**Background**

An integrator is building a bottling line for one customer and needs an automatic rotary bottle capper. It stands after the filler and screws plastic caps onto filled glass bottles. The customer starts with one bottle, and others will follow. We expect to sell about 12 machines a year, each fitted to its own site.

**Goals**

- Cap 12,000 bottles an hour.
- Start with a 66 mm bottle, 200 mm tall, with a 28 mm neck and a cap 30 mm across and 16 mm high.
- Allow later bottles of 60 to 100 mm across, 200 to 340 mm tall and up to 2 kg filled, without altering frame or drives.
- Tighten to any torque from 1 to 3 Nm.
- Adjust to another bottle height in 90 seconds or less.
- Take caps in bulk, and never put one on upside down.
- A gap in the row of bottles must not cause a jam.
- After a jam, the machine must restart with nothing broken and everything in time.
- Grease and inspect the capping mechanism without dismantling it.

**Constraints**

- Bottles arrive from the right and leave to the left, as seen by the operator, on slat chain 82.5 mm wide with its top 1,090 mm above the floor.
- Space: 3,600 mm along the line, 1,600 mm deep with the doors shut, and 3,300 mm high. The operator needs access from front and rear.
- Mass: 1,250 kg at most.
- Supply: 400 V, three phases, 16 A; air at 6 bar.
- The hall is wet and surfaces are washed down. Electrical equipment to IP 54.
- Safety distances to ISO 13857 on the finished line.

# The design

## What 200 bottles a minute asks

12,000 an hour is one bottle every 0.3 s, too short to place and tighten a cap. Several heads must travel with the bottles. With six, the turret makes 200 / 6 = 33.3 rpm. Each cap is pressed on for 170° of the turn, or 0.85 s.

- **Outward force on a 2 kg bottle:** 2 × 3.49² × 0.15 = 3.7 N. A plain guide holds that.
- **Tightening:** the heads can be set up to 3.4 Nm, and at most three tighten at once.
- **Chain:** thirty 2 kg bottles on 3 m need 60 × 9.81 × 0.25 = 147 N.

## Main choices

| Question | Taken | Rejected | Why it loses |
|---|---|---|---|
| Heads | six on a 300 mm circle, 150 apart | eight, 150 apart | The circle grows to 392 mm and two more heads need building and care; six already give each cap 2.4 turns |
| Bottle height | whole head rises | bottle platform drops | The platform must stay level with the chain |
| Turning the chucks | fixed sun gear | six motors on the rotor | They need power through slip rings in a wet hall |
| Cap torque | magnetic hysteresis clutch | friction clutch | Its torque changes with wear and water |
| Cap sorter | on the rising head | on the floor | Its chute would have to change length by 160 mm |
| Cabinet | beside the guard, over the outfeed | behind it | Clear of the rear doors' 530 mm swing, it needs over 2,000 mm of depth |

## Keeping bottles in time

A feed screw turns six times per turret turn. Its lead opens from 68 to 157 mm, which is the turret's pitch (2π × 150 / 6). A star hands each bottle to the turret, and a second star returns it to the chain.

Module 3 gears with 100 teeth link drive, turret and stars. The stars' gears are acetal. The infeed gear carries its own star's 50 Nm and the screw's 25 Nm, so its teeth see 50 / 0.15 + 25 / 0.1125 = 555 N. That gives 555 / (25 × 3 × 0.446) = 17 MPa at the root.

Torque limiters release at 50 Nm on each star, 25 Nm on the feed shaft and 8 Nm on the cap star. They re-engage in one position only, which keeps the stars in time. The feed screw makes 4.5 turns for each turn of its limiter, so it must be turned back to that position; a full turn onward would leave it half a turn out. The limiter must move onto the screw, where a full turn is one bottle, and release at 25 / 4.5 = 5.6 Nm; room for it has to be found. Two 6 mm dowels carry the turret gear's torque: at the 450 Nm peak each takes 450 / (2 × 0.0485) = 4.6 kN, or 164 MPa in shear.

## Placing and tightening a cap

The turret runs anticlockwise from above. A pinion meshing directly with a fixed sun would also turn anticlockwise and loosen the cap, so an idler sits between them. With 120 and 24 teeth the chuck makes five turns per turret turn, and 2.4 while pressed.

A cam lifts each head by up to 80 mm. When the first bottle arrives, the cap's rim is 12 mm above its neck. A spring with 15 mm of travel takes up differences in height.

The bottle must not turn with its cap. A sprung guide presses one bottle at a time into a rubber star. With 240 N and a friction of 0.6 it would hold 240 × 0.6 × 0.033 = 4.8 Nm. Its own rubbing, at about 0.2, would take off 1.6 Nm and leave 3.2, against 3.4 Nm from the chuck. So its spring is of 4 mm wire and pushes with 24.75 × 20 = 495 N, 195 mm from the guide's hinge. A bottle at most 236 mm from the hinge gets at least 495 × 195 / 236 = 409 N, which leaves 409 × 0.4 × 0.03 = 4.9 Nm on the narrowest bottle, 60 mm across. Nearer the hinge the guide presses harder: 137 mm from it, a bottle gets 495 × 195 / 137 = 705 N, and whether the glass bears that is to be tested. The rubber's grip on wet glass is to be tested too.

If a bottle is missing, a gate holds back its cap. A cap already in a chuck is pushed out by a rod at the top of the lift.

## Raising the head

The head slides on a fixed 80 mm column. A Tr40 × 7 screw moves it 160 mm, and a 50 mm rod stops it turning. Three heads at 3.4 Nm put 3 × 5 × 3.4 = 51 Nm on the sun. That is 167 N on the rod, 305 mm from the axis, and 17 MPa at the rod's foot with the head fully raised.

## Drives

| Axis | Needs | Has |
|---|---|---|
| Turret | 33.3 rpm; 51 Nm for tightening, plus drag | 1.5 kW, 40:1: 35 rpm, 280 Nm |
| Height | about 2.7 kN, from an estimated 275 kg | 0.25 kW, 60:1: 8 kN rated, 2.7 mm/s |
| Conveyor | 31.4 m/min at the bottles; 147 N plus chain drag | 0.37 kW, 15:1: 37 m/min, 30 / 0.0646 = 464 N |
| Sorter | 200 caps a minute | 0.18 kW, 20:1: 70 rpm |

## Materials and processes for twelve a year

Twelve machines don't pay for moulds or dies. Shapes are kept to what a laser, press brake, lathe, mill, hob or router makes from stock.

| Pieces | Material | Process | What it asks of the shape |
|---|---|---|---|
| Frame, guard posts, cabinet | stainless 304 | saw, laser, fold, weld | constant thickness, open corners; those of the cabinet's door and panel are then welded shut and ground |
| Table plate | S235, 15 mm, painted | laser, drill | a 2 mm stainless skin over it |
| Drive, turret and sun gears | C45 | hob | straight through teeth |
| Star and cap gears | acetal | hob | washers under screws |
| Column, guide rods | hardened shaft steel | saw, grind | threads in the ends only |
| Cam rings | 42CrMo4 | turn, mill | two rings, one each side of the roller |
| Sliders | cast iron | mill | a plain block |
| Idlers; pinions | phosphor bronze; PA6 | hob | teeth open at both ends |
| Spindles, clutch housings, chucks | 304 | turn | round, with spanner flats on the chucks |
| Bottle stars and guides | HDPE | rout | flat profiles |
| Doors and panes | polycarbonate | rout | rounded inner corners |

Another 15 mm of table plate would add about 170 kg and break the mass limit.

Gearmotors, bearings, chain, limiters, clutch magnets and controls are bought.

## Wires and air

No wire enters the rotor. One conduit runs from the cabinet to the base. Another reaches the head, with slack for its travel. Stop button and door switches act through a safety relay, which takes the torque off, drops the main brake and dumps the air.

## Building and greasing it

The frame is welded first. Turret, stars and gears go in, in time, then the drive below, the conveyor and the feed screw. The column is screwed down only after the turret's bush has centred it. The rotor is built on the bench and lowered over it; lift screw, shroud, lid, lift drive, cap star, sorter, guard and cabinet follow.

A screwed hatch in the shroud, 50° wide and 240 mm high, opens on cams, rollers and spin gears. The heads are turned past it one by one.

## Check against the brief

| Target | Verdict |
|---|---|
| 12,000 an hour | Drive speed gives 12,600; capping and the sorter's 200 caps a minute to be tested |
| 60–100 mm across, 200–340 mm tall | Met by frame and drives: 50 mm between the widest, 160 mm of travel, at least 30 - 16 = 14 mm under the cabinet with the cap on. A new diameter needs its own stars, guides, screw and side panes |
| 2 kg | Met: 464 N of chain pull against 147 N plus drag |
| 1 to 3 Nm | To be tested; intended setting 0.7 to 3.4 Nm |
| Height change in 90 s | Met: the head takes 160 / 2.7 = 59 s. Side panes cut for the 200 mm bottle would have to be changed too, so their slots reach 340 + 16 = 356 mm above the chain, and one pair serves every height |
| Bulk caps, right way up | Bulk missed: the drum's rim stands up to 2,925 mm high and needs an elevator filled from the floor, not a ladder; room and mass are to be worked out. Right way up to be tested; a sensor and air jet turn back inverted caps |
| Missing bottle; restart after a jam | Missing bottle to be tested. Restart missed, as the feed screw can come back half a turn out; to be tested once its limiter has moved. The turret has no limiter, and a jam there meets up to 450 / 0.15 = 3,000 N; a torque limit for its inverter is to be worked out |
| Greasing without dismantling | Met for cams, rollers and spin gears, through the hatch; greasing the heads' drive pins between the coils of their springs is to be tested |
| Chain 82.5 mm wide at 1,090 mm | Met: drawn with 82.5 mm slats, their top at 1,090 mm, running from right to left |
| 3,600 × 1,600 × 3,300 mm | Met without the cap elevator: about 3,205 × 1,420 × 2,992, head fully raised. Doors open 1,060 mm at front and rear |
| 1,250 kg | Estimated at 1,100 kg without cap elevator and roof; to be weighed |
| 400 V, 16 A; 6 bar | Supply met without the cap elevator: the motors take 3.5 + 1.1 + 0.85 + 0.65 = 6.1 A, or 4.2 kVA, and the 24 V side 0.12 kW, from 1.73 × 400 × 16 = 11 kVA. Whether the jets turn caps at 6 bar is to be tested |
| IP 54 | To be tested for the motors, sensors, valves, switches, pendant, signal tower, mains plug, wiring boxes, the mains compartment and the 24 V operator box. Sheet on sheet, the operator box would let water in, so its panel has a gasket like that of the mains door, and a latch that squeezes it from 6 mm to 4, by (6 - 4) / 6 = 33%. The corners of both are welded shut |
| Wash-down | Missed: the conveyor's legs stand on four spruce blocks, which soak up water; they must be made of plastic or stainless steel |
| ISO 13857 | Missed as delivered: the bottle openings need tunnels keeping an arm 850 mm away, and these belong to the line's conveyors. They must be bolted on before the first run. The distance holds for slots up to 120 mm; the panes' are 28 mm wider than the bottle, so those for bottles over 92 mm must be cut closer. The open roof needs assessing on site, and whatever an arm reaches over the 2,000 mm guard must be roofed over |

The feed screw's limiter in its new place, the cap elevator, the conveyor's new blocks, the line's tunnels and whatever roof the site needs are not in the following model yet, and all of them hold up its release.

Three more weak spots stay open:

- The lift's gearing could push an estimated 15 to 20 kN, but its stops are sized for 12 kN. The inverter's torque limit is set to that at the works, before the head first runs to a stop.
- The heads' bronze drive pins slide in stainless slots and need food-grade grease; how often is to be worked out.
- The acetal gears rely on their limiters; the turret's full torque must never reach them, so each limiter's release is to be tested at the works.

design.py (build123d, millimetres) builds the pieces and their assembly, and ends with product, the parts list, where each made piece names the folder of its shop programs. Its other words: bodies: what moves as one, the first standing still; joins: how the copies of a body hold; joints: a tree, each at 0 in the pose drawn; stops: copies that meet at the end of a range; loops: pins that close a linkage; couples: gears, screws, belts and cables; followers: pushed along until they touch; springs: their two ends; cables: drawn only; order: each copy with the way it comes from, and how far; show: about six seconds of the product at work; yearly: how many are made in a year; spec: the ratings, loads, sizes and flows of such a product; drives: what moves each axis; tools: tool points with their payload; tolerances: datums, sizes and fits that matter, by piece. Part 1 of 6:

FILE: design.py
"""Rotary bottle capper: six magnetic heads, 12,000 bottles an hour, bottles running from right to left."""
from contextlib import contextmanager
from math import acos, asin, atan2, cos, degrees, hypot, pi, radians, sin, sqrt, tan

from build123d import *


UP, DOWN, LEFT, RIGHT, FRONT, BACK = (0, 0, 1), (0, 0, -1), (-1, 0, 0), (1, 0, 0), (0, -1, 0), (0, 1, 0)
PITCH = {4: 0.7, 5: 0.8, 6: 1, 8: 1.25, 10: 1.5, 12: 1.75, 16: 2, 20: 2.5}
RIVET_NUTS = {4: (6, 10, 5.5), 6: (9, 14, 8)}      # hole, length, thread
LOCK_WASHER = 0.8      # DIN 6798 A, on each earth stud, its teeth pressed flat
CLEAR = {4: 4.5, 5: 5.5, 6: 6.6, 8: 9, 10: 11, 12: 13.5}
SUNK_HEAD = {8: 17.92}      # ISO 10642, 90 degrees


def polar(r, angle, centre=(0, 0)):
    return (centre[0] + r * cos(radians(angle)), centre[1] + r * sin(radians(angle)))


def ring(count, r, start=0, centre=(0, 0)):
    return [polar(r, start + k * 360 / count, centre) for k in range(count)]


def grid(xs, ys):
    return [(x, y) for x in xs for y in ys]


def moved(points, by):
    return [(x + by[0], y + by[1]) for x, y in points]


def stop_hole(pivot, pin, play, sense):
    """A piece swings about a pivot (1: anticlockwise) by the play of its hole round a pin. Gives the hole's centre and the swing."""
    arm, toward = hypot(pin[0] - pivot[0], pin[1] - pivot[1]), degrees(atan2(pin[1] - pivot[1], pin[0] - pivot[0]))
    half = degrees(asin(play / 2 / arm))
    return polar(play / 2, toward - sense * (90 + half), pin), round(2 * half, 2)


# ---------------------------------------------------------------- sizes
# Frame and table
WIDTH, DEPTH = 1280, 1180
LEG, LEG_WALL, LEG_X, LEG_YS, LEG_Z, LEG_PLATE = 80, 3, 535, (70, 590, 1110), 140, 20
RAIL_HIGH, SHELF_Z, SHELF_LIP = 60, 190, 45
PLATE_Z, PLATE, SKIN, SKIRT = 815, 15, 2, 67
TABLE_Z = PLATE_Z + PLATE + SKIN
CABLE_HOLES, TERMINAL_BOX, BOX_BOLTS, AIR_INLET = [(-380, 1020), (-280, 1020)], (-330, 790), [(-92, 0), (92, 0)], (535, 200)

# Bottle path. The frame passes bottles 55 to 115 across; stars, guides, feed screw and chucks are change parts,
# here for a 66 x 200 glass bottle with a 28 mm neck and a 30 x 16 cap
BOTTLE, TALLEST, CAP, CAP_HIGH = 66, 340, 30, 16      # the side panes pass every height up to TALLEST
HEADS, PITCH_R = 6, 150
BELT_Y, BELT_Z = 370, 1090
TURRET = (80, BELT_Y + 2 * PITCH_R)
INFEED, OUTFEED, CAP_STAR = (polar(2 * PITCH_R, a, TURRET) for a in (-30, 210, -90))
STAR_R, STAR_Z, STAR_THICK, FLARE = 162, 1135, 25, 22      # FLARE lets a bottle roll in and out of a pocket
GUIDE_Z, GUIDE_THICK, GUIDE_R = 1165, 20, PITCH_R + BOTTLE / 2 + 1
REAR_POSTS, REAR_GUIDE_Z, REAR_GUIDE_R, REAR_GUIDE_OUT = [polar(238, a) for a in (10, 55)], 1191, GUIDE_R + 1, 262
CENTRE_POSTS, PILOT = [(-35, -225), (35, -225)], 14
# The pressure guide swings about one post, as far as its hole on the other allows
PAD_PIVOT, PAD_STOP, PAD_PIN, PAD_PLAY, PAD_R = polar(238, 75), polar(238, 170), 18, 12, PITCH_R + BOTTLE / 2 - 2
PAD_ANGLE, PAD_SEAT, PAD_SPRING_FITTED, PAD_SPRING_FREE, PAD_BAR = 130, 260, 60, 80, 40
PAD_POST = polar(PAD_SEAT + PAD_SPRING_FITTED + PAD_BAR / 2, PAD_ANGLE)
PLATFORM_R, PLATFORM, FACING, POCKET_Z = 190, 20, 0.6, 1190
POCKET_BOLT_R, GRIP = 96, 0.5      # GRIP: how far the pressure guide's spring presses a bottle into the rubber star
POCKET_SPACERS = [polar(POCKET_BOLT_R, a) for a in (60, 120, 240, 300)]

# Main gears, module 3
MODULE, TEETH, FEED_TEETH, GEAR_Z, GEAR_THICK, BACKLASH = 3, 100, 75, 765, 25, 0.2
HALF_TOOTH = 180 / TEETH
DRIVE_ANGLE = 50
DRIVE = polar(2 * PITCH_R, DRIVE_ANGLE, TURRET)
FEED_Y, FEED_Z, FEED_GAP = 290, 1150, MODULE * (TEETH + FEED_TEETH) / 2
FEED_ANGLE = 180 + degrees(asin((INFEED[1] - FEED_Y) / FEED_GAP))
FEED = polar(FEED_GAP, FEED_ANGLE, INFEED)
BRIDGE_Z, BRIDGE, SPIGOT, SPIGOT_LONG = 685, 15, 16, 12
LOCATING_POSTS, PLAIN_POSTS = [(-110, 830), (450, 740)], [(80, 470), (-10, 1010), (440, 1030)]      # two stand in reamed holes and fix the gears' centres
BRIDGE_POSTS = LOCATING_POSTS + PLAIN_POSTS
REDUCER_Z, DRIVE_SHAFT, PEDESTAL_FLANGE, PLUG, PULLER_HOLES = 446, 550, 12, 64, ring(3, 118, 30)
PEDESTAL_BOLTS = ring(4, 88, 45)
PULSE_SENSOR, TRIP_SENSORS = polar(110, 150, TURRET), moved([INFEED, OUTFEED, FEED], (0, 44))
PAN, PAN_XS, PAN_YS, PAN_BOLTS = 1.5, (-345, -168, 494), (165, 690, 1068), [(130, 500), (420, 800), (-60, 860), (100, 1020)]
FRAME_EARTH = (-330, 915)

# Flange bearing units UCFC205, UCFC207 and UCF205: bore, flange and its thickness, bolts and their size, spigot and its length,
# body and its height, inner ring and its two ends
UNITS = {"Flange bearing 25": (25, 115, 7, ring(4, 45, 45), 10, 70, 6, 70, 21, 33.8, -4.3, 29.8),
         "Flange bearing 35": (35, 135, 9, ring(4, 55, 45), 12, 90, 8, 84, 26, 46.8, -6.5, 36.4),
         "Square bearing": (25, 95, 14, grid((-35, 35), (-35, 35)), 10, 0, 0, 68, 27, 33.8, 1.7, 35.8)}
UNIT_BOLTS, DRIVE_UNIT_BOLTS, SQUARE_BOLTS = (sizes[3] for sizes in UNITS.values())
UNIT_PILOT, DRIVE_UNIT_PILOT, _ = (sizes[5] for sizes in UNITS.values())
UNIT_FOOT, UNIT_HIGH = UNITS["Flange bearing 25"][-2:]

# Turret
HOUSING_BOLTS, STAR_BOLTS = ring(6, 112, 0), ring(4, 52, 45)
GEAR_BOLT_R = 48.5
HUB_Z, HUB_BOLTS, GEAR_BOLTS = 787, ring(6, 68, 15), ring(8, GEAR_BOLT_R, 0)
GEAR_DOWELS, GEAR_DOWEL, GEAR_DOWEL_LONG = ring(2, GEAR_BOLT_R, 180 / len(GEAR_BOLTS)), 6, 35      # they drive and time the turret
TURRET_GEAR_ANGLE, TURRET_PULLER_HOLES = -30 + HALF_TOOTH, ring(3, 76, 30)
COLUMN, COLUMN_BORE, COLUMN_TOP, COLUMN_BOLTS = 80, 56, 1870, ring(6, 34, 30)
STAR_HUB_BOLTS, LIMITER_BOLTS, DEAD_PLATE_BOLTS = ring(3, 34, 60), ring(4, 39, 45), ring(3, 37, 90)
STAR_COLLAR, FLOAT, NIPPLE = 60, 0.5, (100, 985)      # the grease nipple's angle and height
STAR_SHAFT_Z, DEAD_PLATE_Z = 716, BELT_Z - 4
LONG_KEY_Z, LONG_KEY = 1325, 220
TRAVEL, OVERRUN = 160, 5           # bottles 200 to 360 tall; limit sensors and collars lie beyond
STAY_ROD = (0, 305)                # from the turret axis
STAY_BOLTS, COLLAR = ring(4, 45, 45), 20

# Rotor
ROTOR_HUB_Z, ROTOR_PLATE_Z, TOP_RING_Z, LID_Z, LID = 1445, 1545, 1875, 1930, 20
COLLAR_ZS = (LID_Z - COLLAR - OVERRUN, LID_Z + LID + TRAVEL + OVERRUN)
ROTOR_BOLTS, SLEEVE_BOLTS, TUBE_BOLTS, CAM_BOLTS = ring(6, 95, 0), ring(6, 77.5, 15), ring(6, 65, 15), ring(6, 88, 0)
RING_GEAR_BOLTS, RING_GEAR_DOWELS = ring(6, 134, -90), ring(2, 134, -60)
HEAD_ANGLES = [-90 + k * 360 / HEADS for k in range(HEADS)]
ROD_OUT, ROD_SIDE, ROD_SEAT = 42, 26, 3
RODS = [polar(side, a + 90, polar(PITCH_R + ROD_OUT, a)) for a in HEAD_ANGLES for side in (-ROD_SIDE, ROD_SIDE)]
SPIN_MODULE, SUN_TEETH, PINION_TEETH, SUN_Z, SUN = 2, 120, 24, 1665, 20
IDLER_R, IDLER_GAP = SPIN_MODULE * (SUN_TEETH + PINION_TEETH) / 2, SPIN_MODULE * PINION_TEETH
IDLER_LEAD = degrees(acos((IDLER_R ** 2 + PITCH_R ** 2 - IDLER_GAP ** 2) / (2 * IDLER_R * PITCH_R)))
IDLERS = [polar(IDLER_R, a + IDLER_LEAD) for a in HEAD_ANGLES]
STROKE, PICK = 80, 46
# Degrees from the front, and lift. The chuck meets its cap at 356, the bottle comes in at 60 and leaves at 300;
# from 80 to 250 the cap is pressed on the neck and makes 2.4 turns. A cap that found no bottle is knocked out at 310.
LIFT_LAW = [(8, PICK), (42, PICK), (102, 0), (232, 0), (320, STROKE), (328, STROKE), (368, PICK)]
CAM_BORE, CAM_FLANGE, CAM_INSIDE, CAM_OUTSIDE, ROLLER, ROLLER_Z, ROLLER_PLAY = 150, 12, 200, 240, 35, 1765, 0.4
CHUCK_Z, SLIDER_Z, PINION_Z, PINION_PIN, TOP_LOAD = 1275, 1710, 1583, 113, 15
SPINDLE_Z, CROSS_PIN, SPRING_SEAT, SPRING_FITTED, SPRING_FREE = 156, 125, 78, 77, 91          # above the chuck's mouth
DRIVE_PIN, DRIVE_PIN_LONG = 6.03, 16      # pressed into the stem's reamed 6
STEM_TOP, KNOCK_OUT_BORE, KNOCK_OUT_RING, KNOCK_OUT = SPINDLE_Z + 24, 6.5, 8, 25
KNOCK_OUT_PIN = STEM_TOP + KNOCK_OUT_RING / 2
CHUCK_FLATS, SHAFT_FLATS, STEM_FLATS = (41, -2, 24), (19, 22, 28), (27, STEM_TOP - 9, STEM_TOP + 1)      # across, from, to
TUBE_SEAT, CAM_KEY = 2, 20
RETAINER_BOLTS, SLIDER_RODS, ROLLER_SEAT = [(0, -32), (0, 32)], grid([ROD_OUT], (-ROD_SIDE, ROD_SIDE)), (16.02, 15.5)

# Head
SHROUD_R, SHROUD_Z, SHROUD_CUT_Z = 240, 1495, 1590
SHROUD_BOLTS, SHROUD_DOWELS, THRUST_BOLTS = ring(6, 230, 30), ring(2, 230), ring(4, 45, 45)
HATCH, HATCH_ZS, HATCH_LAP = (18, 68), (1630, 1870), 5      # angles, heights, and the cover's overlap in degrees
HATCH_BOLTS = grid((HATCH[0] - HATCH_LAP / 2, HATCH[1] + HATCH_LAP / 2), (HATCH_ZS[0] + 20, HATCH_ZS[1] - 20))
LIFT_POSTS, LIFT_PLATE_Z = grid((-135, 105), (-75, 75)), 2030
MAST, MAST_BOLTS = (25, 170), grid((-75, 75), (-25, 25))
JUNCTION, JUNCTION_BOLTS, HEAD_EARTH = (-135, -125), [(-38, 0), (38, 0)], (-180, -45)
CAP_PLATE_Z, CAP_PLATE, CAP_FRAME_R, CAP_FRAME_ZS, CAP_FRAME = 1304, 8, 225, (1595, 1695), 10
CAP_COLUMNS = [polar(205, a) for a in (180, 262)]
CAP_HUB_Z, CAP_GEAR_Z = 1294, 1900
TUBE_HOLE, CAP_SENSE, GEAR_COVER_BOLTS = (60, -110), (0, -50), grid((-70, 70), (110,))
CAP_STAR_R, CAP_GUIDE_R, CAP_GUIDE_OUT, CAP_GUIDE_ANGLES = PITCH_R + 8, PITCH_R + CAP / 2 + 1.5, 180, (339, 87)
ENTRY, LANE_STRAIGHT, LANE_TURN, LANE_WIDE, LANE_WALL, LANE_LID = -8, 190, 50, CAP + 2, 20, 4
GATE, GATE_BOLTS, GATE_STROKE = CAP_STAR_R + CAP / 2 + 3, [(0, -10), (0, 10)], 10

# Sorter and chute
SORTER, SORTER_Z, SORTER_BASE, DRUM_R, DRUM_HIGH, DISC_TOP = (0, 720), 2490, 10, 275, 265, 2575
DRUM_SEAM, SEAM_COVER, SEAM_COVER_ZS, SEAM_BOLTS = 208, (172, 216), (2570, 2760), grid((180, 212), (2620, 2725))      # angles and heights
EYE_RODS, HANGER = [(-290, -130), (290, -130)], (45, -150)
REGULATOR, AIR_VALVES, CAP_SENSOR, BAR_SCREW = (-215, -235), [(295, -170), (200, -228)], 130, (-138, -12)
DISC_R, DISC_BOLTS, CHANNEL_BOLTS = 266, ring(3, 24, 60), (-48, 10, 85, 160, 235)
CHUTE_X, CHUTE_Y, CHUTE_BEND, CHUTE_WIDE, CHUTE_HIGH, CHUTE_WALL = 248, CAP_STAR[1] + 94, 55, CAP + 2, CAP_HIGH + 3, 2
LANE_CENTRE = polar(LANE_TURN, ENTRY + 90, polar(LANE_STRAIGHT, ENTRY))
CHUTE_END, CHUTE_JOG = (CAP_STAR[0] + LANE_CENTRE[0] + LANE_TURN, CAP_STAR[1] + LANE_CENTRE[1]), (2170, 1740)      # between these heights it runs sideways
JET, SIDE_SENSOR, JET_Z, SENSOR_LEAD_Z, TROUGH_Z = 25, 27, DISC_TOP + CAP_HIGH / 2, 2725, DISC_TOP - 4      # two angles, three heights
REJECT, REJECT_WIDE, FENCE, BACKING, LEVEL_Z = -25, CAP + 4, 15, 8, DISC_TOP + 71      # the inner lane leaves its circle at the angle REJECT
RETURN_D, RETURN_WALL, CHUTE_FOOT_BOLT = 40, 1.5, (200, 40)
RETURN_Y, RETURN_X, RETURN_R, RETURN_Z, RETURN_TOP, RETURN_END = -350, 70, 60, 2520, 2700, 24
STAY_Z, LUG_BOLTS, CHUTE_SENSOR_Z = 2365, grid((-25,), (-16, 16)), 2280

# Conveyor: series 820 slat chain, whose hinge pins lie PIN_DROP under the slats
LINK, LINKS, CHAIN_SLACK, SLAT, SLAT_WIDE, KNUCKLE_WIDE, PIN_DROP = 38.1, 160, 2, 4, 82.5, 42, 3.2
SPROCKET_TEETH = 21      # series 820 sprockets are double cut: each link spans two teeth
LINKS_A_TURN = SPROCKET_TEETH / 2
SPROCKET_R = LINK / 2 / sin(pi / LINKS_A_TURN)      # to the pins
CHAIN_R = SPROCKET_R + PIN_DROP + SLAT      # to the slats' top
BELT_X, BELT_LONG, BELT_WIDE = -35, 3000, 106
HEAD_X, TAKE_UP, CATENARY, SHAFT_OUT = -1460, 20, 600, 38      # the take-up is worth one link
CENTRES = round(((LINKS - LINKS_A_TURN) * LINK - CHAIN_SLACK) / 2)
TAIL_X = HEAD_X + CENTRES
SIDE_Z, SIDE_TOP, SIDE = 945, 1076, 3
TAIL_POCKET, RETURN_STRIP, STRIP_EASE = 100, 6, 40
SHAFT_Z, SPACER_Z, SPACER_X = BELT_Z - CHAIN_R, 1015, (-28, 28)
BELT_LEGS, BELT_FEET, BLOCK, BIPOD = (-1330, 1280), (-420, 480), 120, 225
FRONT_BRACKETS, REAR_BRACKETS, BRACKET_Z, RAIL_Z = (-1210, 740, 1200), (-1210, -340, 740, 1200), 1040, 1220
PHOTOCELLS, BOTTLE_SENSOR = (-840, -690), 1100      # a bottle is seen 7.3 pitches before its head, its cap let go 6.4 pitches before
STAND_OFF, BRACKET_BOLTS, BRACKET_PAD = 34, (-20, 20), 3
MID_SPACER, SIDE_HOLES = (-940, 980), {10: (-1360, 1060), 6: (-1090, 1050)}
FEED_START, FEED_NECK, FEED_LONG, FEED_NOSE, TAIL_BOLTS = 255, 80, 355, 100, grid((32,), (1000, 1045))
FEED_LEADS = [157] * 3 + [143, 128, 113, 98, 83] + [68] * 7      # of each quarter turn, from the star to the nose
# The sprung back rail, opposite the feed screw
RAIL_PIVOT, RAIL_STOP, RAIL_PLAY, BACK_RAIL_Z, RAIL_TAIL, RAIL_BACK = (428, 444), (483, 444), 5, BELT_Z + 2, 20, 459
RAIL_SPRING, RAIL_SPRING_FITTED, RAIL_SPRING_FREE, BACK_RAIL_BOLTS = (590, RAIL_BACK, BACK_RAIL_Z + 40), 40, 52, grid((440, 590), (1054,))
RAIL_ENDS, REAR_RAIL_START = (450, 1425), 632

# Beam, cover and guard
BEAM, BEAM_Y, BEAM_Z, BEAM_ENDS, BEAM_LEGS = 60, 245, 985, (-825, 515), (-540, 400)
COVER_X, COVER_Y, COVER_Z, COVER_POSTS, COVER_BOLT_Z = (-75, 395), 218, (1080, 1280), (-20, 210, 310), 1175
POST, POST_DEEP, POST_FOOT, GUARD_TOP, FASCIA = 110, 60, 8, 2000, 160
POST_BOLTS, POST_SCREW = [(30, 8), (-30, -13)], (25, 860)      # from the middle of the front right post
POST_X, OPENING = WIDTH / 2 - POST / 2, WIDTH - 2 * POST
HINGE_ZS, DOOR_Z, DOOR_SWING = (1022, 1660), (845, 1835), 110
PANE_TOP_BOLTS, PANE_FOOT_BOLTS, SILL_BOLTS, PANE_BOLT_ZS = (-450, 0, 450), (-450, -100, 100, 450), (-340, -200), (795, 1865)
SILL_YS, SILL_TOP, LEAD_NOTCH = (BEAM_Y - BEAM / 2 - 4, BELT_Y + BELT_WIDE / 2 + 4), 937, 400
DOOR_STOP_Y, DOOR_STOP_BOLT, DOOR_RIB = 20, 25, (880, 1790)
CONDUIT_Z, PENDANT_Z, PENDANT_LEAD_Z = 1195, 1050, 900

# Cabinet
CAB_X, CAB_Y, CAB_Z, CAB_SHEET = (-950, -652), (222, 1370), (1460, 2095), 1.5
CAB_MID, CAB_WIDE, CAB_HIGH = sum(CAB_X) / 2, CAB_X[1] - CAB_X[0], CAB_Z[1] - CAB_Z[0]
BULKHEAD_Y, LID_OPEN, PANEL_DEEP, PANEL_SWING = 370, 98, 22, 180
CAB_POST_BOLTS, CAB_SIDE_BOLTS = grid((-45, 45), (0, 45)), (1540, 1940)
STRUT_FOOT, STRUT_ARM, STRUT_IN, STRUT_OFF = (-936, 1790), 90, 24, 22      # the springs go over centre, and pull the last 12 degrees shut
VENT, VENT_BOLTS, OUTLET, CAB_EARTH = 92, grid((-52, 52), (-52, 52)), (-830, 480), (-880, 590)
CHASSIS_Y, CHASSIS_BOLTS, DIN_ZS = 765, grid((-320, 320), (-250, 250)), (1610, 1900)
MAINS_GLAND, CONDUIT_GLAND, HEAD_GLAND, TOWER = (-905, 700), (-895, DEPTH - POST_DEEP / 2), (-760, 450), (-810, 290)
SCREEN_Z, SCREEN_BOLTS = 1906, grid((-108, 108), (-74, 74))
BUTTONS = {"Selector": [(-73, 1750), (0, 1750), (73, 1750), (-73, 2042)], "White button": [(-73, 1668)], "Blue button": [(73, 1668)],
           "Green button": [(-73, 1588)], "Red button": [(73, 1588)], "Stop button": [(0, 1594)],
           "Black button": grid((-73, 73), (1484, 1522))}

# Worm gearmotors: centre distance, bore, width, flange face to middle, flange, bolt circle, bolt, motor diameter, motor length
SIZE_90 = (90, 35, 140, 111, 210, 88, 10, 178, 340)
SIZE_50 = (50, 25, 92, 90, 110, 45, 6, 128, 205)
SIZE_40 = (40, 18, 78, 97, 110, 45, 6, 124, 205)
GEARMOTORS = {"Main": (SIZE_90, 90), "Conveyor": (SIZE_50, 180), "Lift": (SIZE_50, 180), "Sorter": (SIZE_40, 270)}      # and the angle of the terminal box


# ---------------------------------------------------------------- features, used inside a BuildPart
def outline(points):
    """A face through (x, y) or (x, y, radius) corners."""
    edges, ends = [], []
    for before, here, after in zip(points[-1:] + points[:-1], points, points[1:] + points[:1]):
        p = Vector(*here[:2])
        if len(here) < 3 or not here[2]:
            ends.append((p, p))
            continue
        a, b = (Vector(*before[:2]) - p).normalized(), (Vector(*after[:2]) - p).normalized()
        half = acos(a.dot(b)) / 2
        ends.append((p + a * here[2] / tan(half), p + b * here[2] / tan(half)))
        edges.append(Edge.make_three_point_arc(ends[-1][0], p + (a + b).normalized() * here[2] * (1 / sin(half) - 1), ends[-1][1]))
    edges += [Edge.make_line(a[1], b[0]) for a, b in zip(ends, ends[1:] + ends[:1]) if (a[1] - b[0]).length > 1e-6]
    face = Face(Wire(edges))
    return face if face.normal_at().Z > 0 else -face


def prism(points, start, end, plane=Plane.XY, mode=Mode.ADD):
    """An outline on a plane, extruded from start to end along the plane's normal."""
    extrude(plane.offset(start) * outline(points), end - start, dir=plane.z_dir, mode=mode)


def block(xs, ys, zs, r=0, mode=Mode.ADD):
    prism([(xs[0], ys[0], r), (xs[1], ys[0], r), (xs[1], ys[1], r), (xs[0], ys[1], r)], *zs, mode=mode)


def facing(point, way):
    return Location(Plane(origin=point, z_dir=way))


def spots(points, z):
    return [p if len(p) == 3 else (*p, z) for p in points]


def pegs(d, points, z, length, way=UP, mode=Mode.ADD):
    with Locations(*[facing(p, way) for p in spots(points, z)]):
        Cylinder(d / 2, length, align=(Align.CENTER, Align.CENTER, Align.MIN), mode=mode)


def drill(d, points, z, depth, way=UP):
    """Plain holes, or holes tapped right through, from z along way."""
    pegs(d, points, z, depth, way, Mode.SUBTRACT)


def tap(d, points, z, depth, way=UP, pitch=None):
    """Blind tapped holes: the thread, then the core hole with the drill's point."""
    pitch = pitch or PITCH[d]
    core, deep = round((d - pitch) * 10 + 0.01) / 20, depth + 3 * pitch
    section = outline([(0, 0), (d / 2, 0), (d / 2, depth), (core, depth), (core, deep), (0, deep + core * tan(radians(31)))])
    with Locations(*[facing(p, way) for p in spots(points, z)]):
        add(Solid.revolve(Plane.XZ * section, 360, Axis.Z), mode=Mode.SUBTRACT)


def countersink(d, points, z, way=UP):
    """Seats for flush heads, in the mouths of clearance holes."""
    with Locations(*[facing(p, way) for p in spots(points, z)]):
        Cone(SUNK_HEAD[d] / 2, d / 2, (SUNK_HEAD[d] - d) / 2, align=(Align.CENTER, Align.CENTER, Align.MIN), mode=Mode.SUBTRACT)


def turned(outside, inside=(), z=0, edge=0.5, at=Location(), mode=Mode.ADD):
    """A body of revolution from steps (d, length) or cones (d, d, length), upward from z, with its square corners chamfered."""
    def side(steps):
        points, level = [], z
        for *ds, length in steps:
            points += [(ds[0] / 2, level), (ds[-1] / 2, level + length)]
            level += length
        return points
    out = side(outside)
    loop = out + (side(inside) or [(0, z), (0, out[-1][1])])[::-1]
    loop = [Vector(*p) for p, q in zip(loop, loop[1:] + loop[:1]) if hypot(p[0] - q[0], p[1] - q[1]) > 1e-6]
    section = []
    for before, p, after in zip(loop[-1:] + loop[:-1], loop, loop[1:] + loop[:1]):
        a, b = p - before, after - p
        if edge and p.X and a.normalized().cross(b.normalized()).Z > 0.999 and min(a.length, b.length) > 2 * edge:
            section += [p - a.normalized() * edge, p + b.normalized() * edge]
        else:
            section.append(p)
    add(Solid.revolve(Plane.XZ * outline([(p.X, p.Y) for p in section]), 360, Axis.Z).moved(at), mode=mode)


def strip(path, t, r=None):
    """The section of a bent sheet: path is one face, and the metal lies on its left."""
    r, near, far = r or t, [], []
    ways = [(Vector(*b) - Vector(*a)).normalized() for a, b in zip(path, path[1:])]
    for k, p in enumerate(path):
        a, b = ways[max(k - 1, 0)], ways[min(k, len(ways) - 1)]
        normal = Vector(-a.Y - b.Y, a.X + b.X) / (1 + a.dot(b))
        turn = a.cross(b).Z
        radii = (r + t, r) if turn > 1e-6 else (r, r + t) if turn < -1e-6 else (0, 0)
        near.append((*p, radii[0]))
        far.append((p[0] + normal.X * t, p[1] + normal.Y * t, radii[1]))
    return near + far[::-1]


def tray(wide, long, deep, t):
    """A sheet on z = 0 with four flanges folded up; the corners stay open."""
    for a, b, plane in ((wide, long, Plane.XZ), (long, wide, Plane.YZ)):
        prism(strip([(-a / 2, deep), (-a / 2, 0), (a / 2, 0), (a / 2, deep)], t), 2 * t - b / 2, b / 2 - 2 * t, plane)


def box_tube(wide, high, wall, length):
    block((-wide / 2, wide / 2), (-high / 2, high / 2), (0, length), 2 * wall)
    block((wall - wide / 2, wide / 2 - wall), (wall - high / 2, high / 2 - wall), (0, length), wall, Mode.SUBTRACT)


def slot(centre, long, wide, plane, start, end, mode=Mode.SUBTRACT):
    """A round-ended slot along the plane's x."""
    with BuildSketch(plane.offset(start), mode=Mode.PRIVATE) as sketch:
        with Locations(centre):
            SlotOverall(long, wide)
    extrude(sketch.sketch, end - start, dir=plane.z_dir, mode=mode)


SHAFT_SIDE, ACROSS = (Plane(origin=(0, 0, 0), x_dir=UP, z_dir=way) for way in (RIGHT, BACK))
KEYS = {18: (6, 6, 3.5), 25: (8, 7, 4), 110: (16, 10, 6), 150: (8, 7, 4)}      # DIN 6885 keys: width, height, depth of the seat; the two tubes take smaller keys than solid shafts


def key_seat(d, z, length):
    wide, _, deep = KEYS[d]
    slot((z, 0), length, wide, SHAFT_SIDE, d / 2 - deep, d / 2 + 1)


def keyway(d, zs):
    wide, high, deep = KEYS[d]
    block((0, d / 2 - deep + high + 0.3), (-wide / 2 - 0.02, wide / 2 + 0.02), zs, mode=Mode.SUBTRACT)


def flats(across, low, high):
    """Two spanner flats, toward +x and -x."""
    for s in (-1, 1):
        block(sorted((s * across / 2, s * across)), (-across, across), (low, high), mode=Mode.SUBTRACT)


def spur(module, teeth, zs):
    """Involute teeth of 20 degrees, one of them on +x."""
    pitch_r = module * teeth / 2
    base, root, tip = pitch_r * cos(radians(20)), pitch_r - 1.25 * module, pitch_r + module
    involute = lambda r: tan(acos(min(base / r, 1))) - acos(min(base / r, 1))
    half = lambda r: degrees((pi * module / 2 - BACKLASH) / (2 * pitch_r) + involute(pitch_r) - involute(r))
    radii, edges = (max(root, base), pitch_r - 0.2 * module, tip), []
    for k in range(teeth):
        a = k * 360 / teeth
        edges += [Edge.make_three_point_arc(*[polar(r, a + s * half(r)) for r in radii]) for s in (-1, 1)]
        edges.append(Edge.make_line(polar(tip, a - half(tip)), polar(tip, a + half(tip))))
        edges.append(Edge.make_line(polar(root, a + half(root)), polar(root, a + 360 / teeth - half(root))))
        if base > root:
            edges += [Edge.make_line(polar(root, a + s * half(root)), polar(base, a + s * half(base))) for s in (-1, 1)]
    extrude(Plane.XY.offset(zs[0]) * Face(Wire(edges)), zs[1] - zs[0], dir=UP)


def in_mesh(angle, teeth, toward, mate_teeth):
    """The angle of a gear that meshes with one standing at angle; toward points from that one to it."""
    return toward + 180 - (0.5 - (toward - angle) * teeth / 360 % 1) * 360 / mate_teeth


def pockets(r, pocket, zs, corner, flare=0):
    """A star wheel with a pocket for each head on the pitch circle, one of them on +x; flare: the angle of the pocket's flanks."""
    with BuildSketch(Plane.XY.offset(zs[0]), mode=Mode.PRIVATE) as sketch:
        Circle(r)
        with Locations(*ring(HEADS, PITCH_R)):
            Circle(pocket / 2, mode=Mode.SUBTRACT)
        if flare:
            flank = [polar(pocket / 2, 90 + flare), polar(40, flare, polar(pocket / 2, 90 + flare))]
            with PolarLocations(PITCH_R, HEADS):
                add(outline([(0, 0), *flank, *[(x, -y) for x, y in flank[::-1]]]), mode=Mode.SUBTRACT)
        fillet([v for v in sketch.vertices() if abs(v.Y) > 1 and hypot(v.X, v.Y) > r - 0.01], corner)
    extrude(sketch.sketch, zs[1] - zs[0])


def lift(angle):
    """Lift of a head at an angle from the front, and its rise a radian: cosine ramps between dwells."""
    angle = (angle - LIFT_LAW[0][0]) % 360 + LIFT_LAW[0][0]
    (a, low), (b, high) = next(pair for pair in zip(LIFT_LAW, LIFT_LAW[1:]) if angle <= pair[1][0])
    t = pi * (angle - a) / (b - a)
    return low + (high - low) * (1 - cos(t)) / 2, (high - low) * sin(t) * 90 / (b - a)


def track_point(angle, r, away):
    """The point that lies away above the roller's axis (below, if negative), square to its path, at r along that axis."""
    high, rise = lift(angle)
    slope = atan2(rise, r)
    return (*polar(-away * sin(slope), angle, polar(r, angle - 90)), ROLLER_Z + high + away * cos(slope))


def cam_ring(z, length, away):
    """The part of a ring that lies on one side of the roller's track."""
    rims = [Edge.make_spline([Vector(*track_point(a, r, away)) - Vector(0, 0, z) for a in range(180, 540, 2)], periodic=True, parameters=list(range(181)))
            for r in (CAM_INSIDE / 2 - 3, CAM_OUTSIDE / 2 + 3)]
    blank = Solid.make_cylinder(CAM_OUTSIDE / 2, length).cut(Solid.make_cylinder(CAM_INSIDE / 2, length))
    halves = blank.split(Face.make_surface_from_curves(*rims), Keep.ALL)
    add(sorted(halves, key=lambda half: half.center().Z)[away > 0])


# ---------------------------------------------------------------- frame and table
def make_leg():
    with BuildPart() as part:
        box_tube(LEG, LEG, LEG_WALL, PLATE_Z - LEG_Z)
    return part.part


def make_cross_rail():
    with BuildPart() as part:
        box_tube(RAIL_HIGH, LEG, LEG_WALL, 2 * LEG_X - LEG)
    return part.part


def make_side_rail():
    with BuildPart() as part:
        box_tube(LEG, RAIL_HIGH, LEG_WALL, LEG_YS[1] - LEG_YS[0] - LEG)
    return part.part


def make_leg_plate():
    with BuildPart() as part:
        block((-LEG / 2, LEG / 2), (-LEG / 2, LEG / 2), (0, LEG_PLATE), 6)
        drill(20, [(0, 0)], 0, LEG_PLATE)      # M20 for the levelling foot
    return part.part


def make_shelf():
    deep, inner, outer = LEG_YS[1] - LEG_YS[0], LEG_X - LEG / 2, LEG_X + LEG / 2
    with BuildPart() as part:
        prism(strip([(deep, -SHELF_LIP), (deep, 0), (0, 0), (0, -SHELF_LIP)], 1.5), -outer, outer, Plane.YZ)
        for xs in ((-outer, -inner), (inner, outer)):
            block(xs, (0, LEG), (-SHELF_LIP, 0), mode=Mode.SUBTRACT)
        drill(12.5, moved([AIR_INLET], (0, LEG / 2 - LEG_YS[0])), 0, 1.5, DOWN)
    return part.part


def make_base_panel():
    with BuildPart() as part:
        block((-525, 525), (0, 640), (0, 1.2), 3)
    return part.part


POST_HOLES = [(sx * (POST_X + x), DEPTH / 2 + sy * (POST_DEEP / 2 + y - DEPTH / 2)) for sx, sy in grid((-1, 1), (-1, 1)) for x, y in POST_BOLTS]
GUIDE_POSTS = moved([*REAR_POSTS, PAD_PIVOT, PAD_STOP, PAD_POST, *CENTRE_POSTS], TURRET)
BELT_FOOT_BOLTS = [(x + dx, BELT_Y + s * (BELT_WIDE / 2 + 28)) for x in BELT_FEET for dx in SPACER_X for s in (-1, 1)]
BEAM_BOLTS = [(x + dx, BEAM_Y) for x in BEAM_LEGS for dx in (-36, 36)]
STAY = moved([STAY_ROD], TURRET)[0]
TABLE_TAPS = {10: moved(HOUSING_BOLTS, TURRET) + moved(UNIT_BOLTS, FEED), 6: grid((-DOOR_STOP_BOLT, DOOR_STOP_BOLT), (DOOR_STOP_Y, DEPTH - DOOR_STOP_Y)),
              8: moved(STAR_BOLTS, INFEED) + moved(STAR_BOLTS, OUTFEED) + moved(STAY_BOLTS, STAY) + BELT_FOOT_BOLTS + BEAM_BOLTS}


def table_holes(t):
    for d, points in ((195.2, [TURRET]), (80.2, [INFEED, OUTFEED]), (UNIT_PILOT + 0.2, [FEED]), (50, CABLE_HOLES), (PLUG, [DRIVE]),
                      (CLEAR[8], POST_HOLES), (CLEAR[10], GUIDE_POSTS)):
        drill(d, points, 0, t)


def spigot_holes(t):
    drill(SPIGOT, LOCATING_POSTS, 0, t)
    drill(SPIGOT + 0.5, PLAIN_POSTS, 0, t)


def make_table_plate():
    with BuildPart() as part:
        block((5 - WIDTH / 2, WIDTH / 2 - 5), (5, DEPTH - 5), (0, PLATE), 8)
        table_holes(PLATE)
        spigot_holes(PLATE)
        for d, points in TABLE_TAPS.items():
            drill(d, points, 0, PLATE)
        drill(6, moved(BOX_BOLTS, TERMINAL_BOX), 0, PLATE)
        drill(8, [FRAME_EARTH], 0, PLATE)
    return part.part


def make_table_skin():
    with BuildPart() as pan:
        tray(WIDTH, DEPTH, SKIRT, SKIN)
    with BuildPart() as part:
        add(Pos(0, DEPTH / 2, SKIN) * Rot(180, 0, 0) * pan.part)
        table_holes(SKIN)
        drill(CLEAR[12], BRIDGE_POSTS, 0, SKIN)
        for d, points in TABLE_TAPS.items():
            drill(CLEAR[d], points, 0, SKIN)
        for s in (-1, 1):
            drill(RIVET_NUTS[4][0], [(s * WIDTH / 2, DEPTH / 2 + y, PANE_BOLT_ZS[0] - PLATE_Z - PLATE) for y in PANE_FOOT_BOLTS + SILL_BOLTS], 0, SKIN, (-s, 0, 0))
    return part.part


# ---------------------------------------------------------------- main drive
def make_bridge_post():
    long = PLATE_Z - BRIDGE_Z - BRIDGE
    with BuildPart() as part:
        turned([(SPIGOT - 0.03, SPIGOT_LONG), (40, long), (SPIGOT - 0.03, SPIGOT_LONG)], z=-SPIGOT_LONG)
        tap(12, [(0, 0)], -SPIGOT_LONG, 33)
        tap(12, [(0, 0)], long + SPIGOT_LONG, 33, DOWN)
    return part.part


def make_bridge_plate():
    with BuildPart() as part:
        prism([(45, 435, 25), (115, 435, 25), (485, 715, 25), (485, 1062, 25), (-35, 1062, 25), (-150, 830, 25)], 0, BRIDGE)
        spigot_holes(BRIDGE)
        drill(7, moved(COLUMN_BOLTS, TURRET), 0, BRIDGE)
        drill(40, [TURRET], 0, BRIDGE)
        drill(DRIVE_UNIT_PILOT + 0.1, [DRIVE], 0, BRIDGE)
        drill(10, ring(4, 88, 0, DRIVE), 0, BRIDGE)
        drill(12, moved(DRIVE_UNIT_BOLTS, DRIVE), 0, BRIDGE)
        drill(12, [PULSE_SENSOR], 0, BRIDGE)      # M12 x 1
        drill(6, PAN_BOLTS, 0, BRIDGE)
    return part.part


FENCE_HIGH = PLATE_Z - 2 - BRIDGE_Z


def make_gear_pan():
    """Shuts the gears in. Without its four screws it slides down the pedestal and lays them open."""
    (left, step, right), (front, middle, rear) = PAN_XS, PAN_YS
    inset, high = 2 * PAN, FENCE_HIGH + PAN
    with BuildPart() as part:
        prism([(left - 4, front + inset), (right - inset, front + inset), (right - inset, rear - inset), (step - 4, rear - inset), (step - 4, middle + 4, 3), (left - 4, middle + 4, 3)], 0, PAN)
        prism(strip([(front, high), (front, 0), (front + 20, 0)], PAN), left - 4, right - inset, Plane.YZ)
        prism(strip([(rear - 20, 0), (rear, 0), (rear, high)], PAN), step - 4, right - inset, Plane.YZ)
        prism(strip([(right - 20, 0), (right, 0), (right, GEAR_Z - 3 - BRIDGE_Z)], PAN), inset - rear, -front - inset, Plane.XZ)
        for d, points in ((225, [DRIVE]), (90, [TURRET]), (28, [*BRIDGE_POSTS, PULSE_SENSOR]), (13, TRIP_SENSORS), (CLEAR[6], PAN_BOLTS)):
            drill(d, points, 0, PAN)
    return part.part


def make_gear_fence():
    (left, step, _), (front, middle, rear) = PAN_XS, PAN_YS
    with BuildPart() as part:
        prism(strip([(left, front + 2 * PAN), (left, middle), (step, middle), (step, rear - 2 * PAN)], PAN), 0, FENCE_HIGH)
    return part.part


def make_pedestal_flange():
    with BuildPart() as part:
        block((-78, 78), (-78, 78), (0, PEDESTAL_FLANGE), 12)
        drill(60, [(0, 0)], 0, PEDESTAL_FLANGE)
        drill(CLEAR[10], PEDESTAL_BOLTS, 0, PEDESTAL_FLANGE)
    return part.part


def make_pedestal_tube():
    long = BRIDGE_Z - REDUCER_Z - 2 * PEDESTAL_FLANGE
    with BuildPart() as part:
        turned([(108, long)], [(98, long)], edge=0)
    return part.part


def make_drive_shaft():
    with BuildPart() as part:
        turned([(35, DRIVE_SHAFT)], edge=1)
    return part.part


DRIVE_SPACER_Z = BRIDGE_Z + BRIDGE + UNITS["Flange bearing 35"][-1]


def make_drive_spacer():
    with BuildPart() as part:
        turned([(48, GEAR_Z - DRIVE_SPACER_Z)], [(36, GEAR_Z - DRIVE_SPACER_Z)], edge=0)
    return part.part


def make_drive_gear():
    with BuildPart() as part:
        spur(MODULE, TEETH, (0, GEAR_THICK))
        drill(60, [(0, 0)], 0, GEAR_THICK)
        drill(60, ring(6, 95), 0, GEAR_THICK)
        drill(CLEAR[6], PULLER_HOLES, 0, GEAR_THICK)
    return part.part


def make_turret_gear():
    with BuildPart() as part:
        spur(MODULE, TEETH, (0, GEAR_THICK))
        drill(82, [(0, 0)], 0, GEAR_THICK)
        drill(110.1, [(0, 0)], HUB_Z - GEAR_Z, GEAR_THICK)
        drill(CLEAR[6], GEAR_BOLTS, 0, GEAR_THICK)
        drill(GEAR_DOWEL, GEAR_DOWELS, 0, GEAR_THICK)
        drill(40, ring(HEADS, 110), 0, GEAR_THICK)      # one pulse a pocket
        drill(CLEAR[6], TURRET_PULLER_HOLES, 0, GEAR_THICK)
    return part.part


def make_star_gear():
    with BuildPart() as part:
        spur(MODULE, TEETH, (0, GEAR_THICK))
        drill(60.1, [(0, 0)], 0, GEAR_THICK)
        drill(CLEAR[6], LIMITER_BOLTS, 0, GEAR_THICK)
    return part.part


def make_feed_pinion():
    with BuildPart() as part:
        spur(MODULE, FEED_TEETH, (0, GEAR_THICK))
        drill(60.1, [(0, 0)], 0, GEAR_THICK)
        drill(CLEAR[6], LIMITER_BOLTS, 0, GEAR_THICK)
    return part.part


def make_end_washer():
    with BuildPart() as part:
        turned([(40, 5)], [(CLEAR[8], 5)], edge=0)
    return part.part


# ---------------------------------------------------------------- turret and stars
def make_turret_housing():
    angle, z = NIPPLE
    with BuildPart() as part:
        turned([(195, 15), (250, 15), (195, 205)], [(169.97, 53), (160, 130), (169.97, 52)], z=-15, edge=1)       # N7 seats
        drill(CLEAR[10], HOUSING_BOLTS, 0, 15)
        drill(8, [polar(97.5, angle)], z - TABLE_Z, 20, (*polar(-1, angle), 0))      # M8 x 1
    return part.part


def make_seal_sleeve():
    """The lock nut sets the lower bearing through it, and the lower seal runs on it."""
    with BuildPart() as part:
        turned([(130, 15)], [(110.1, 15)], edge=1)
    return part.part


def make_turret_hub():
    with BuildPart() as part:
        turned([(110, 34), (110, 110.02, 3), (110.02, 214), (120, 17), (160, 15 + FACING), (99.97, 8 - FACING)], [(82, 291)])     # M110 x 2 at the foot, ground m5 seats
        drill(8, HUB_BOLTS, 268, 15 + FACING)
        tap(6, ring(8, GEAR_BOLT_R, TURRET_GEAR_ANGLE), 0, 17)
        blind = [(GEAR_DOWEL, GEAR_Z + GEAR_DOWEL_LONG + 3 - HUB_Z), (GEAR_DOWEL, 0, GEAR_DOWEL / 2 * tan(radians(31)))]
        for p in GEAR_DOWELS:
            turned(blind, edge=0, at=Rot(0, 0, TURRET_GEAR_ANGLE) * Pos(*p), mode=Mode.SUBTRACT)
    return part.part


def make_platform(facing=FACING):
    """Bored, and ground on both faces: it centres and squares the drive tube on the hub."""
    with BuildPart() as part:
        turned([(2 * PLATFORM_R, PLATFORM - facing)], [(100, PLATFORM - facing)], z=facing / 2, edge=0)
        drill(CLEAR[8], HUB_BOLTS, 0, PLATFORM)
        drill(8, POCKET_SPACERS, 0, PLATFORM)
    return part.part


def make_drive_tube():
    with BuildPart() as part:
        turned([(99.97, 8), (160, 15), (109.9, 335)], [(82, 308), (85, 50)], z=-8)
        drill(CLEAR[8], HUB_BOLTS, 0, 15)
        key_seat(110, LONG_KEY_Z - BELT_Z, LONG_KEY)
    return part.part


def make_pocket_spacer():
    with BuildPart() as part:
        turned([(22, POCKET_Z - BELT_Z)], [(10, POCKET_Z - BELT_Z)], edge=0)
    return part.part


def half_star(pocket, thick, hole):
    """Half a star, so that it comes off the drive tube sideways."""
    pockets(158, pocket, (0, thick), 3, FLARE)
    drill(140, [(0, 0)], 0, thick)
    block((-PLATFORM_R, 0.5), (-PLATFORM_R, PLATFORM_R), (0, thick), mode=Mode.SUBTRACT)
    drill(hole, [polar(POCKET_BOLT_R, a) for a in (-30, 30)], 0, thick)


def make_pocket_star():
    with BuildPart() as part:
        half_star(BOTTLE + 3, 6, CLEAR[8])
    return part.part


def make_grip_star():
    """Rubber. With 400 N or more from the pressure guide, and less that guide's rubbing, it holds the bottle with about 5 Nm, against 3.4 Nm of the chuck."""
    with BuildPart() as part:
        half_star(BOTTLE - 2 * GRIP, 10, 18)
    return part.part


def make_column(stock=0):
    """Both ends are ground square; stock is what the saw leaves on each."""
    long = COLUMN_TOP - BRIDGE_Z - BRIDGE
    with BuildPart() as part:
        turned([(COLUMN, long + 2 * stock)], [(COLUMN_BORE, long + 2 * stock)], z=-stock, edge=0)
        tap(6, COLUMN_BOLTS, -stock, 17 + stock)
        tap(6, COLUMN_BOLTS, long + stock, 17 + stock, DOWN)
    return part.part


def make_star_housing():
    """Its collar lifts a shaft seal above the bottle deck; both bearings are sealed (2RS)."""
    high = DEAD_PLATE_Z - TABLE_Z
    with BuildPart() as part:
        turned([(80, 15), (130, 15), (88, high - 15), (STAR_COLLAR, 10)], [(51.98, 15 + FLOAT), (46, high - 15 - FLOAT), (51.98, 25)], z=-15)      # N7 seats
        drill(CLEAR[8], STAR_BOLTS, 0, 15)
        tap(6, DEAD_PLATE_BOLTS, high, 12, DOWN)
    return part.part


def make_star_shaft():
    low = DEAD_PLATE_Z - STAR_SHAFT_Z
    with BuildPart() as part:
        turned([(24.98, 92), (24.98, 25.01, 3), (25.01, low - 95), (32, 24), (25, 49)])       # k5 under the bearings
        tap(8, [(0, 0)], 0, 18)
        tap(8, [(0, 0)], low + 73, 18, DOWN)
        key_seat(25, 45, 32)
        key_seat(25, low + 48, 32)
    return part.part


def make_star_spacer():
    """Between the inner rings, so that the end screw doesn't clamp through the balls."""
    with BuildPart() as part:
        turned([(32, DEAD_PLATE_Z - 15 - TABLE_Z)], [(26, DEAD_PLATE_Z - 15 - TABLE_Z)], edge=0)
    return part.part


def make_star_hub():
    with BuildPart() as part:
        turned([(44.95, 13), (90, 12), (44.95, 25)], [(25.04, 50)])
        keyway(25, (0, 50))
        drill(6, STAR_HUB_BOLTS, 13, 12)
    return part.part

def make_bottle_star():
    with BuildPart() as part:
        pockets(STAR_R, BOTTLE + 2, (0, STAR_THICK), 4, FLARE)
        drill(45, [(0, 0)], 0, STAR_THICK)
        drill(CLEAR[6], STAR_HUB_BOLTS, 0, STAR_THICK)
    return part.part


STARS = [polar(2 * PITCH_R, a) for a in (-30, 210)]


def make_dead_plate():
    front = BELT_Y + 43 - TURRET[1]
    with BuildPart() as part:
        prism([(-330, front, 5), (330, front, 5), (330, -110, 20), (230, 0, 20), (-230, 0, 20), (-330, -110, 20)], 0, 4)
        drill(2 * PLATFORM_R + 4, [(0, 0)], 0, 4)
        drill(STAR_COLLAR + 1, STARS, 0, 4)
        drill(27, CENTRE_POSTS, 0, 4)
        drill(CLEAR[6], [p for star in STARS for p in moved(DEAD_PLATE_BOLTS, star)], 0, 4)
    return part.part


def table_post(d, top):
    turned([(d, top - TABLE_Z), (PILOT, 12)])
    tap(10, [(0, 0)], 0, 20)
    tap(8, [(0, 0)], top - TABLE_Z + 12, 30, DOWN)


def make_guide_post():
    with BuildPart() as part:
        table_post(25, GUIDE_Z)
    return part.part


def make_rear_guide_post():
    with BuildPart() as part:
        table_post(40, REAR_GUIDE_Z)
    return part.part


def make_pivot_sleeve():
    """The knob clamps it on a post's pilot, and leaves the pressure guide free."""
    with BuildPart() as part:
        turned([(PAD_PIN, GUIDE_THICK + 0.4)], [(PILOT + 0.1, GUIDE_THICK + 0.4)])
    return part.part


def make_spring_post():
    seat = REAR_GUIDE_Z + GUIDE_THICK / 2 - TABLE_Z
    with BuildPart() as part:
        block((-PAD_BAR / 2, PAD_BAR / 2), (-PAD_BAR / 2, PAD_BAR / 2), (0, seat + 16))
        tap(10, [(0, 0)], 0, 20)
        tap(10, [(-PAD_BAR / 2, 0, seat)], 0, 22, RIGHT)
    return part.part


def make_centre_guide():
    tip, lane = STARS[0][0] - 7, STARS[0][1] - GUIDE_R
    half = [(172, -340, 6), (172, -354, 4), (tip, -354, 4), (tip, lane - 4), (tip - 30, lane + 4), (175, -270), (175, -62)]
    with BuildPart() as part:
        with BuildSketch() as plan:
            add(outline(half + [(-x, *rest) for x, *rest in half[::-1]]))
            with Locations(*STARS):
                Circle(GUIDE_R, mode=Mode.SUBTRACT)
            Circle(PITCH_R - BOTTLE / 2 - 5, mode=Mode.SUBTRACT)
            fillet([v for v in plan.vertices() if v.Y > -150 or abs(v.Y - lane + 4) < 0.01], 2)
        extrude(amount=GUIDE_THICK)
        drill(PILOT + 0.2, CENTRE_POSTS, 0, GUIDE_THICK)
    return part.part


def make_rear_guide():
    """Level with the rubber star; its straight end leads the bottle in, and it doesn't squeeze."""
    inner, outer, start, lead, end = REAR_GUIDE_R, REAR_GUIDE_OUT, -32, 17, 66
    with BuildPart() as part:
        with BuildSketch() as plan:
            with BuildLine():
                Polyline(polar(outer, start), polar(inner / cos(radians(lead)), start), polar(inner, start + lead))
                ThreePointArc(polar(inner, start + lead), polar(inner, 30), polar(inner, end))
                Line(polar(inner, end), polar(outer, end))
                ThreePointArc(polar(outer, end), polar(outer, 30), polar(outer, start))
            make_face()
            fillet(plan.vertices().sort_by(Axis.Y)[:2], 8)
            fillet(plan.vertices().sort_by(Axis.Y)[-2:], 2)
        extrude(amount=GUIDE_THICK)
        drill(PILOT + 0.2, REAR_POSTS, 0, GUIDE_THICK)
    return part.part


PAD_HOLE, PAD_SWING = stop_hole(PAD_PIVOT, PAD_STOP, PAD_PLAY, -1)


def make_pressure_guide():
    """Where the cap comes tight, it presses one bottle at a time into the rubber star. It yields to glass of 64 to 68, and follows up its own wear."""
    inner, outer, start, press, release, lead, end = REAR_GUIDE_R, REAR_GUIDE_OUT, 68, 110, 158, 17, 212
    flat = degrees(acos(PAD_SEAT / outer))
    with BuildPart() as part:
        with BuildSketch() as plan:
            with BuildLine():
                ThreePointArc(polar(inner + 1, start), polar(inner - 0.5, (start + press) / 2), polar(PAD_R, press))
                ThreePointArc(polar(PAD_R, press), polar(PAD_R, PAD_ANGLE), polar(PAD_R, release))
                ThreePointArc(polar(PAD_R, release), polar(inner - 1, (release + end - lead) / 2), polar(inner, end - lead))
                Polyline(polar(inner, end - lead), polar(inner / cos(radians(lead)), end), polar(outer, end))
                ThreePointArc(polar(outer, end), polar(outer, release), polar(outer, PAD_ANGLE + flat))
                Line(polar(outer, PAD_ANGLE + flat), polar(outer, PAD_ANGLE - flat))
                ThreePointArc(polar(outer, PAD_ANGLE - flat), polar(outer, press), polar(outer, start))
                Line(polar(outer, start), polar(inner + 1, start))
            make_face()
            fillet(plan.vertices().sort_by(Axis.Y)[:2] + plan.vertices().sort_by(Axis.X)[-2:], 8)
        extrude(amount=GUIDE_THICK)
        drill(PAD_PIN + 0.2, [PAD_PIVOT], 0, GUIDE_THICK)
        drill(PAD_PIN + PAD_PLAY, [PAD_HOLE], 0, GUIDE_THICK)
        tap(10, [polar(PAD_SEAT, PAD_ANGLE)], GUIDE_THICK / 2, 22, (*polar(-1, PAD_ANGLE), 0))
    return part.part


def make_pressure_spring():
    """4 mm wire, 8.5 working coils, 24.75 N/mm: 495 N as fitted."""
    with BuildPart() as part:
        turned([(26, PAD_SPRING_FITTED)], [(18, PAD_SPRING_FITTED)], edge=0)
    return part.part


def make_stay_rod():
    with BuildPart() as part:
        turned([(50, COLLAR_ZS[1] + 35 - TABLE_Z - 15)], edge=0)
        drill(10, [(-25, 0, z + COLLAR / 2 - TABLE_Z - 15) for z in COLLAR_ZS], 0, 50, RIGHT)
    return part.part


def make_stay_foot():
    with BuildPart() as part:
        turned([(120, 15)], edge=0)
        drill(CLEAR[8], STAY_BOLTS, 0, 15)
    return part.part


def make_stop_collar():
    """Its cross pin takes the lift's full 12 kN, at 76 MPa."""
    with BuildPart() as part:
        turned([(104, COLLAR)], [(50.1, COLLAR)])
        drill(12, [(0, 39)], 0, COLLAR)        # M12 x 1 limit sensor
        drill(10, [(-52, 0, COLLAR / 2)], 0, 104, RIGHT)
    return part.part


# ---------------------------------------------------------------- feed screw
FEED_SHAFT_Z = GEAR_Z - 50 - FLOAT


def make_feed_shaft():
    long = FEED_Z - 5 - FEED_SHAFT_Z
    with BuildPart() as part:
        turned([(25, long)])
        tap(8, [(0, 0)], 0, 18)
        key_seat(25, 45, 32)
        key_seat(25, long - 18, 32)
    return part.part


def spacer_tube(long, d=42):
    turned([(d, long)], [(26, long)], edge=0)


def make_feed_spacer():
    with BuildPart() as part:
        spacer_tube(15 + UNIT_FOOT)
    return part.part


FEED_D, FEED_ROOT, FEED_FLAT, FEED_FLANK = 120, 2 * (BELT_Y - FEED_Y - BOTTLE / 2 - 1), 39, 45


def groove_path():
    """The groove's middle at each quarter turn, as (z, angle); a pocket faces the bottle line where the star takes the bottle over."""
    z = INFEED[0] - FEED_START - FEED_LEADS[0] / 4
    return [(z + sum(FEED_LEADS[:k]) / 4, 90 - 90 * k) for k in range(len(FEED_LEADS) + 1)]


def make_feed_screw():
    """Left-handed, so that it presses the bottles down. A thin flight rises from the nose at the pitch of a queue, and opens out to that of the star."""
    deep = (FEED_D - FEED_ROOT) / 2 + 0.3
    mouth = FEED_FLAT / 2 + deep * tan(radians(FEED_FLANK))
    section = [(FEED_ROOT / 2, -FEED_FLAT / 2), (FEED_ROOT / 2 + deep, -mouth), (FEED_ROOT / 2 + deep, mouth), (FEED_ROOT / 2, FEED_FLAT / 2)]
    path, faces = groove_path(), []
    for (z, angle), (end, _) in zip(path, path[1:]):
        rails = [Edge.make_spline([(*polar(r, angle - 90 * k / 12), z + dz + (end - z) * k / 12) for k in range(13)], parameters=list(range(13))) for r, dz in section]
        faces += [Face.make_surface_from_curves(a, b) for a, b in zip(rails, rails[1:] + rails[:1])]
    faces += [Face(Wire.make_polygon([(*polar(r, angle), z + dz) for r, dz in section])) for z, angle in (path[0], path[-1])]
    with BuildPart() as part:
        turned([(40, FEED_NECK), (FEED_D, FEED_LONG - FEED_NECK - FEED_NOSE), (FEED_D, FEED_ROOT + 1, FEED_NOSE), (19.8, 24)], [(16, 32), (0, FEED_LONG - 8)], at=Rot(0, 0, 45))
        add(Solid(Shell(faces)), mode=Mode.SUBTRACT)
        drill(5, [(-FEED_D, 0, 16)], 0, 2 * FEED_D, RIGHT)
    return part.part


RAIL_HOLE, RAIL_SWING = stop_hole(RAIL_PIVOT, RAIL_STOP, RAIL_PLAY, 1)
RAIL_STEP, RAIL_THICK = 500, 60


def make_back_rail():
    """It yields with 30 to 60 N while a bottle rides the screw's nose into a pocket. Its thin tail lies under the star."""
    face, start = BELT_Y + BOTTLE / 2 + 1, RAIL_PIVOT[0] - 15
    with BuildPart() as part:
        prism([(start, face + 2, 4), (start + 20, face), (REAR_RAIL_START - 24, face, 40), (REAR_RAIL_START - 4, face + 6, 4), (REAR_RAIL_START - 4, RAIL_BACK, 6), (start, RAIL_BACK, 10)], 0, RAIL_THICK)
        block((start, RAIL_STEP), (face, RAIL_BACK), (RAIL_TAIL, RAIL_THICK), mode=Mode.SUBTRACT)
        drill(10.2, [RAIL_PIVOT], 0, RAIL_TAIL)
        drill(10 + RAIL_PLAY, [RAIL_HOLE], 0, RAIL_TAIL)
        tap(6, [RAIL_SPRING[:2]], RAIL_SPRING[2] - BACK_RAIL_Z, 14, FRONT)
    return part.part


def make_rail_bracket():
    side, wall, (x, _, z) = BELT_Y + BELT_WIDE / 2, RAIL_BACK + RAIL_SPRING_FITTED, RAIL_SPRING
    with BuildPart() as part:
        prism(strip([(wall, z + 22), (wall, BACK_RAIL_Z), (side, BACK_RAIL_Z), (side, 1038)], 6), RAIL_PIVOT[0] - 14, x + 22, Plane.YZ)
        block((RAIL_PIVOT[0] - 14, x - 22), (wall - 6, wall + 6), (BACK_RAIL_Z - 6, z + 22), mode=Mode.SUBTRACT)
        drill(CLEAR[6], [(u, side, v) for u, v in BACK_RAIL_BOLTS], 0, 6, BACK)
        drill(8, [RAIL_PIVOT, RAIL_STOP], BACK_RAIL_Z, 6, DOWN)
        drill(6, [(x, wall, z)], 0, 6, BACK)
    return part.part


def make_rail_spring():
    with BuildPart() as part:
        turned([(16, RAIL_SPRING_FITTED)], [(12.8, RAIL_SPRING_FITTED)], edge=0)
    return part.part


def make_gearbox_plate():
    with BuildPart() as part:
        block((-35, 35), (0, FEED_Z + 35 - BEAM_Z - BEAM), (0, 8), 2)
        drill(CLEAR[6], moved(grid((-24, 24), (-24, 24)), (0, FEED_Z - BEAM_Z - BEAM)), 0, 8)
    return part.part


def make_tail_bracket():
    """Its origin lies on the conveyor's side, in the face toward the screw."""
    y = FEED_Y - BELT_Y + BELT_WIDE / 2
    with BuildPart() as part:
        prism(strip([(0, -50), (0, 0), (48, 0)], -4, 8), 985, 1060)
        prism([(-50, 1060), (-14, 1060), (-14, 1095, 5), (y + 21, 1120, 10), (y + 21, FEED_Z + 26, 20), (-50, FEED_Z + 26, 20)], 0, 4, Plane.YZ)
        drill(24, [(0, y, FEED_Z)], 0, 4, RIGHT)
        drill(CLEAR[6], [(x, 0, z) for x, z in TAIL_BOLTS], 0, 4, FRONT)
    return part.part


# ---------------------------------------------------------------- rotor
def make_head_sleeve():
    with BuildPart() as part:
        turned([(100, 20), (100, 100.02, 3), (100.02, 167), (110, 13), (150, 12), (109.95, 25)], [(85, 50), (82, 140), (85, 50)])       # M100 x 2 at the foot, ground m5 seats
        drill(CLEAR[8], TUBE_BOLTS, 203, 12)
    return part.part
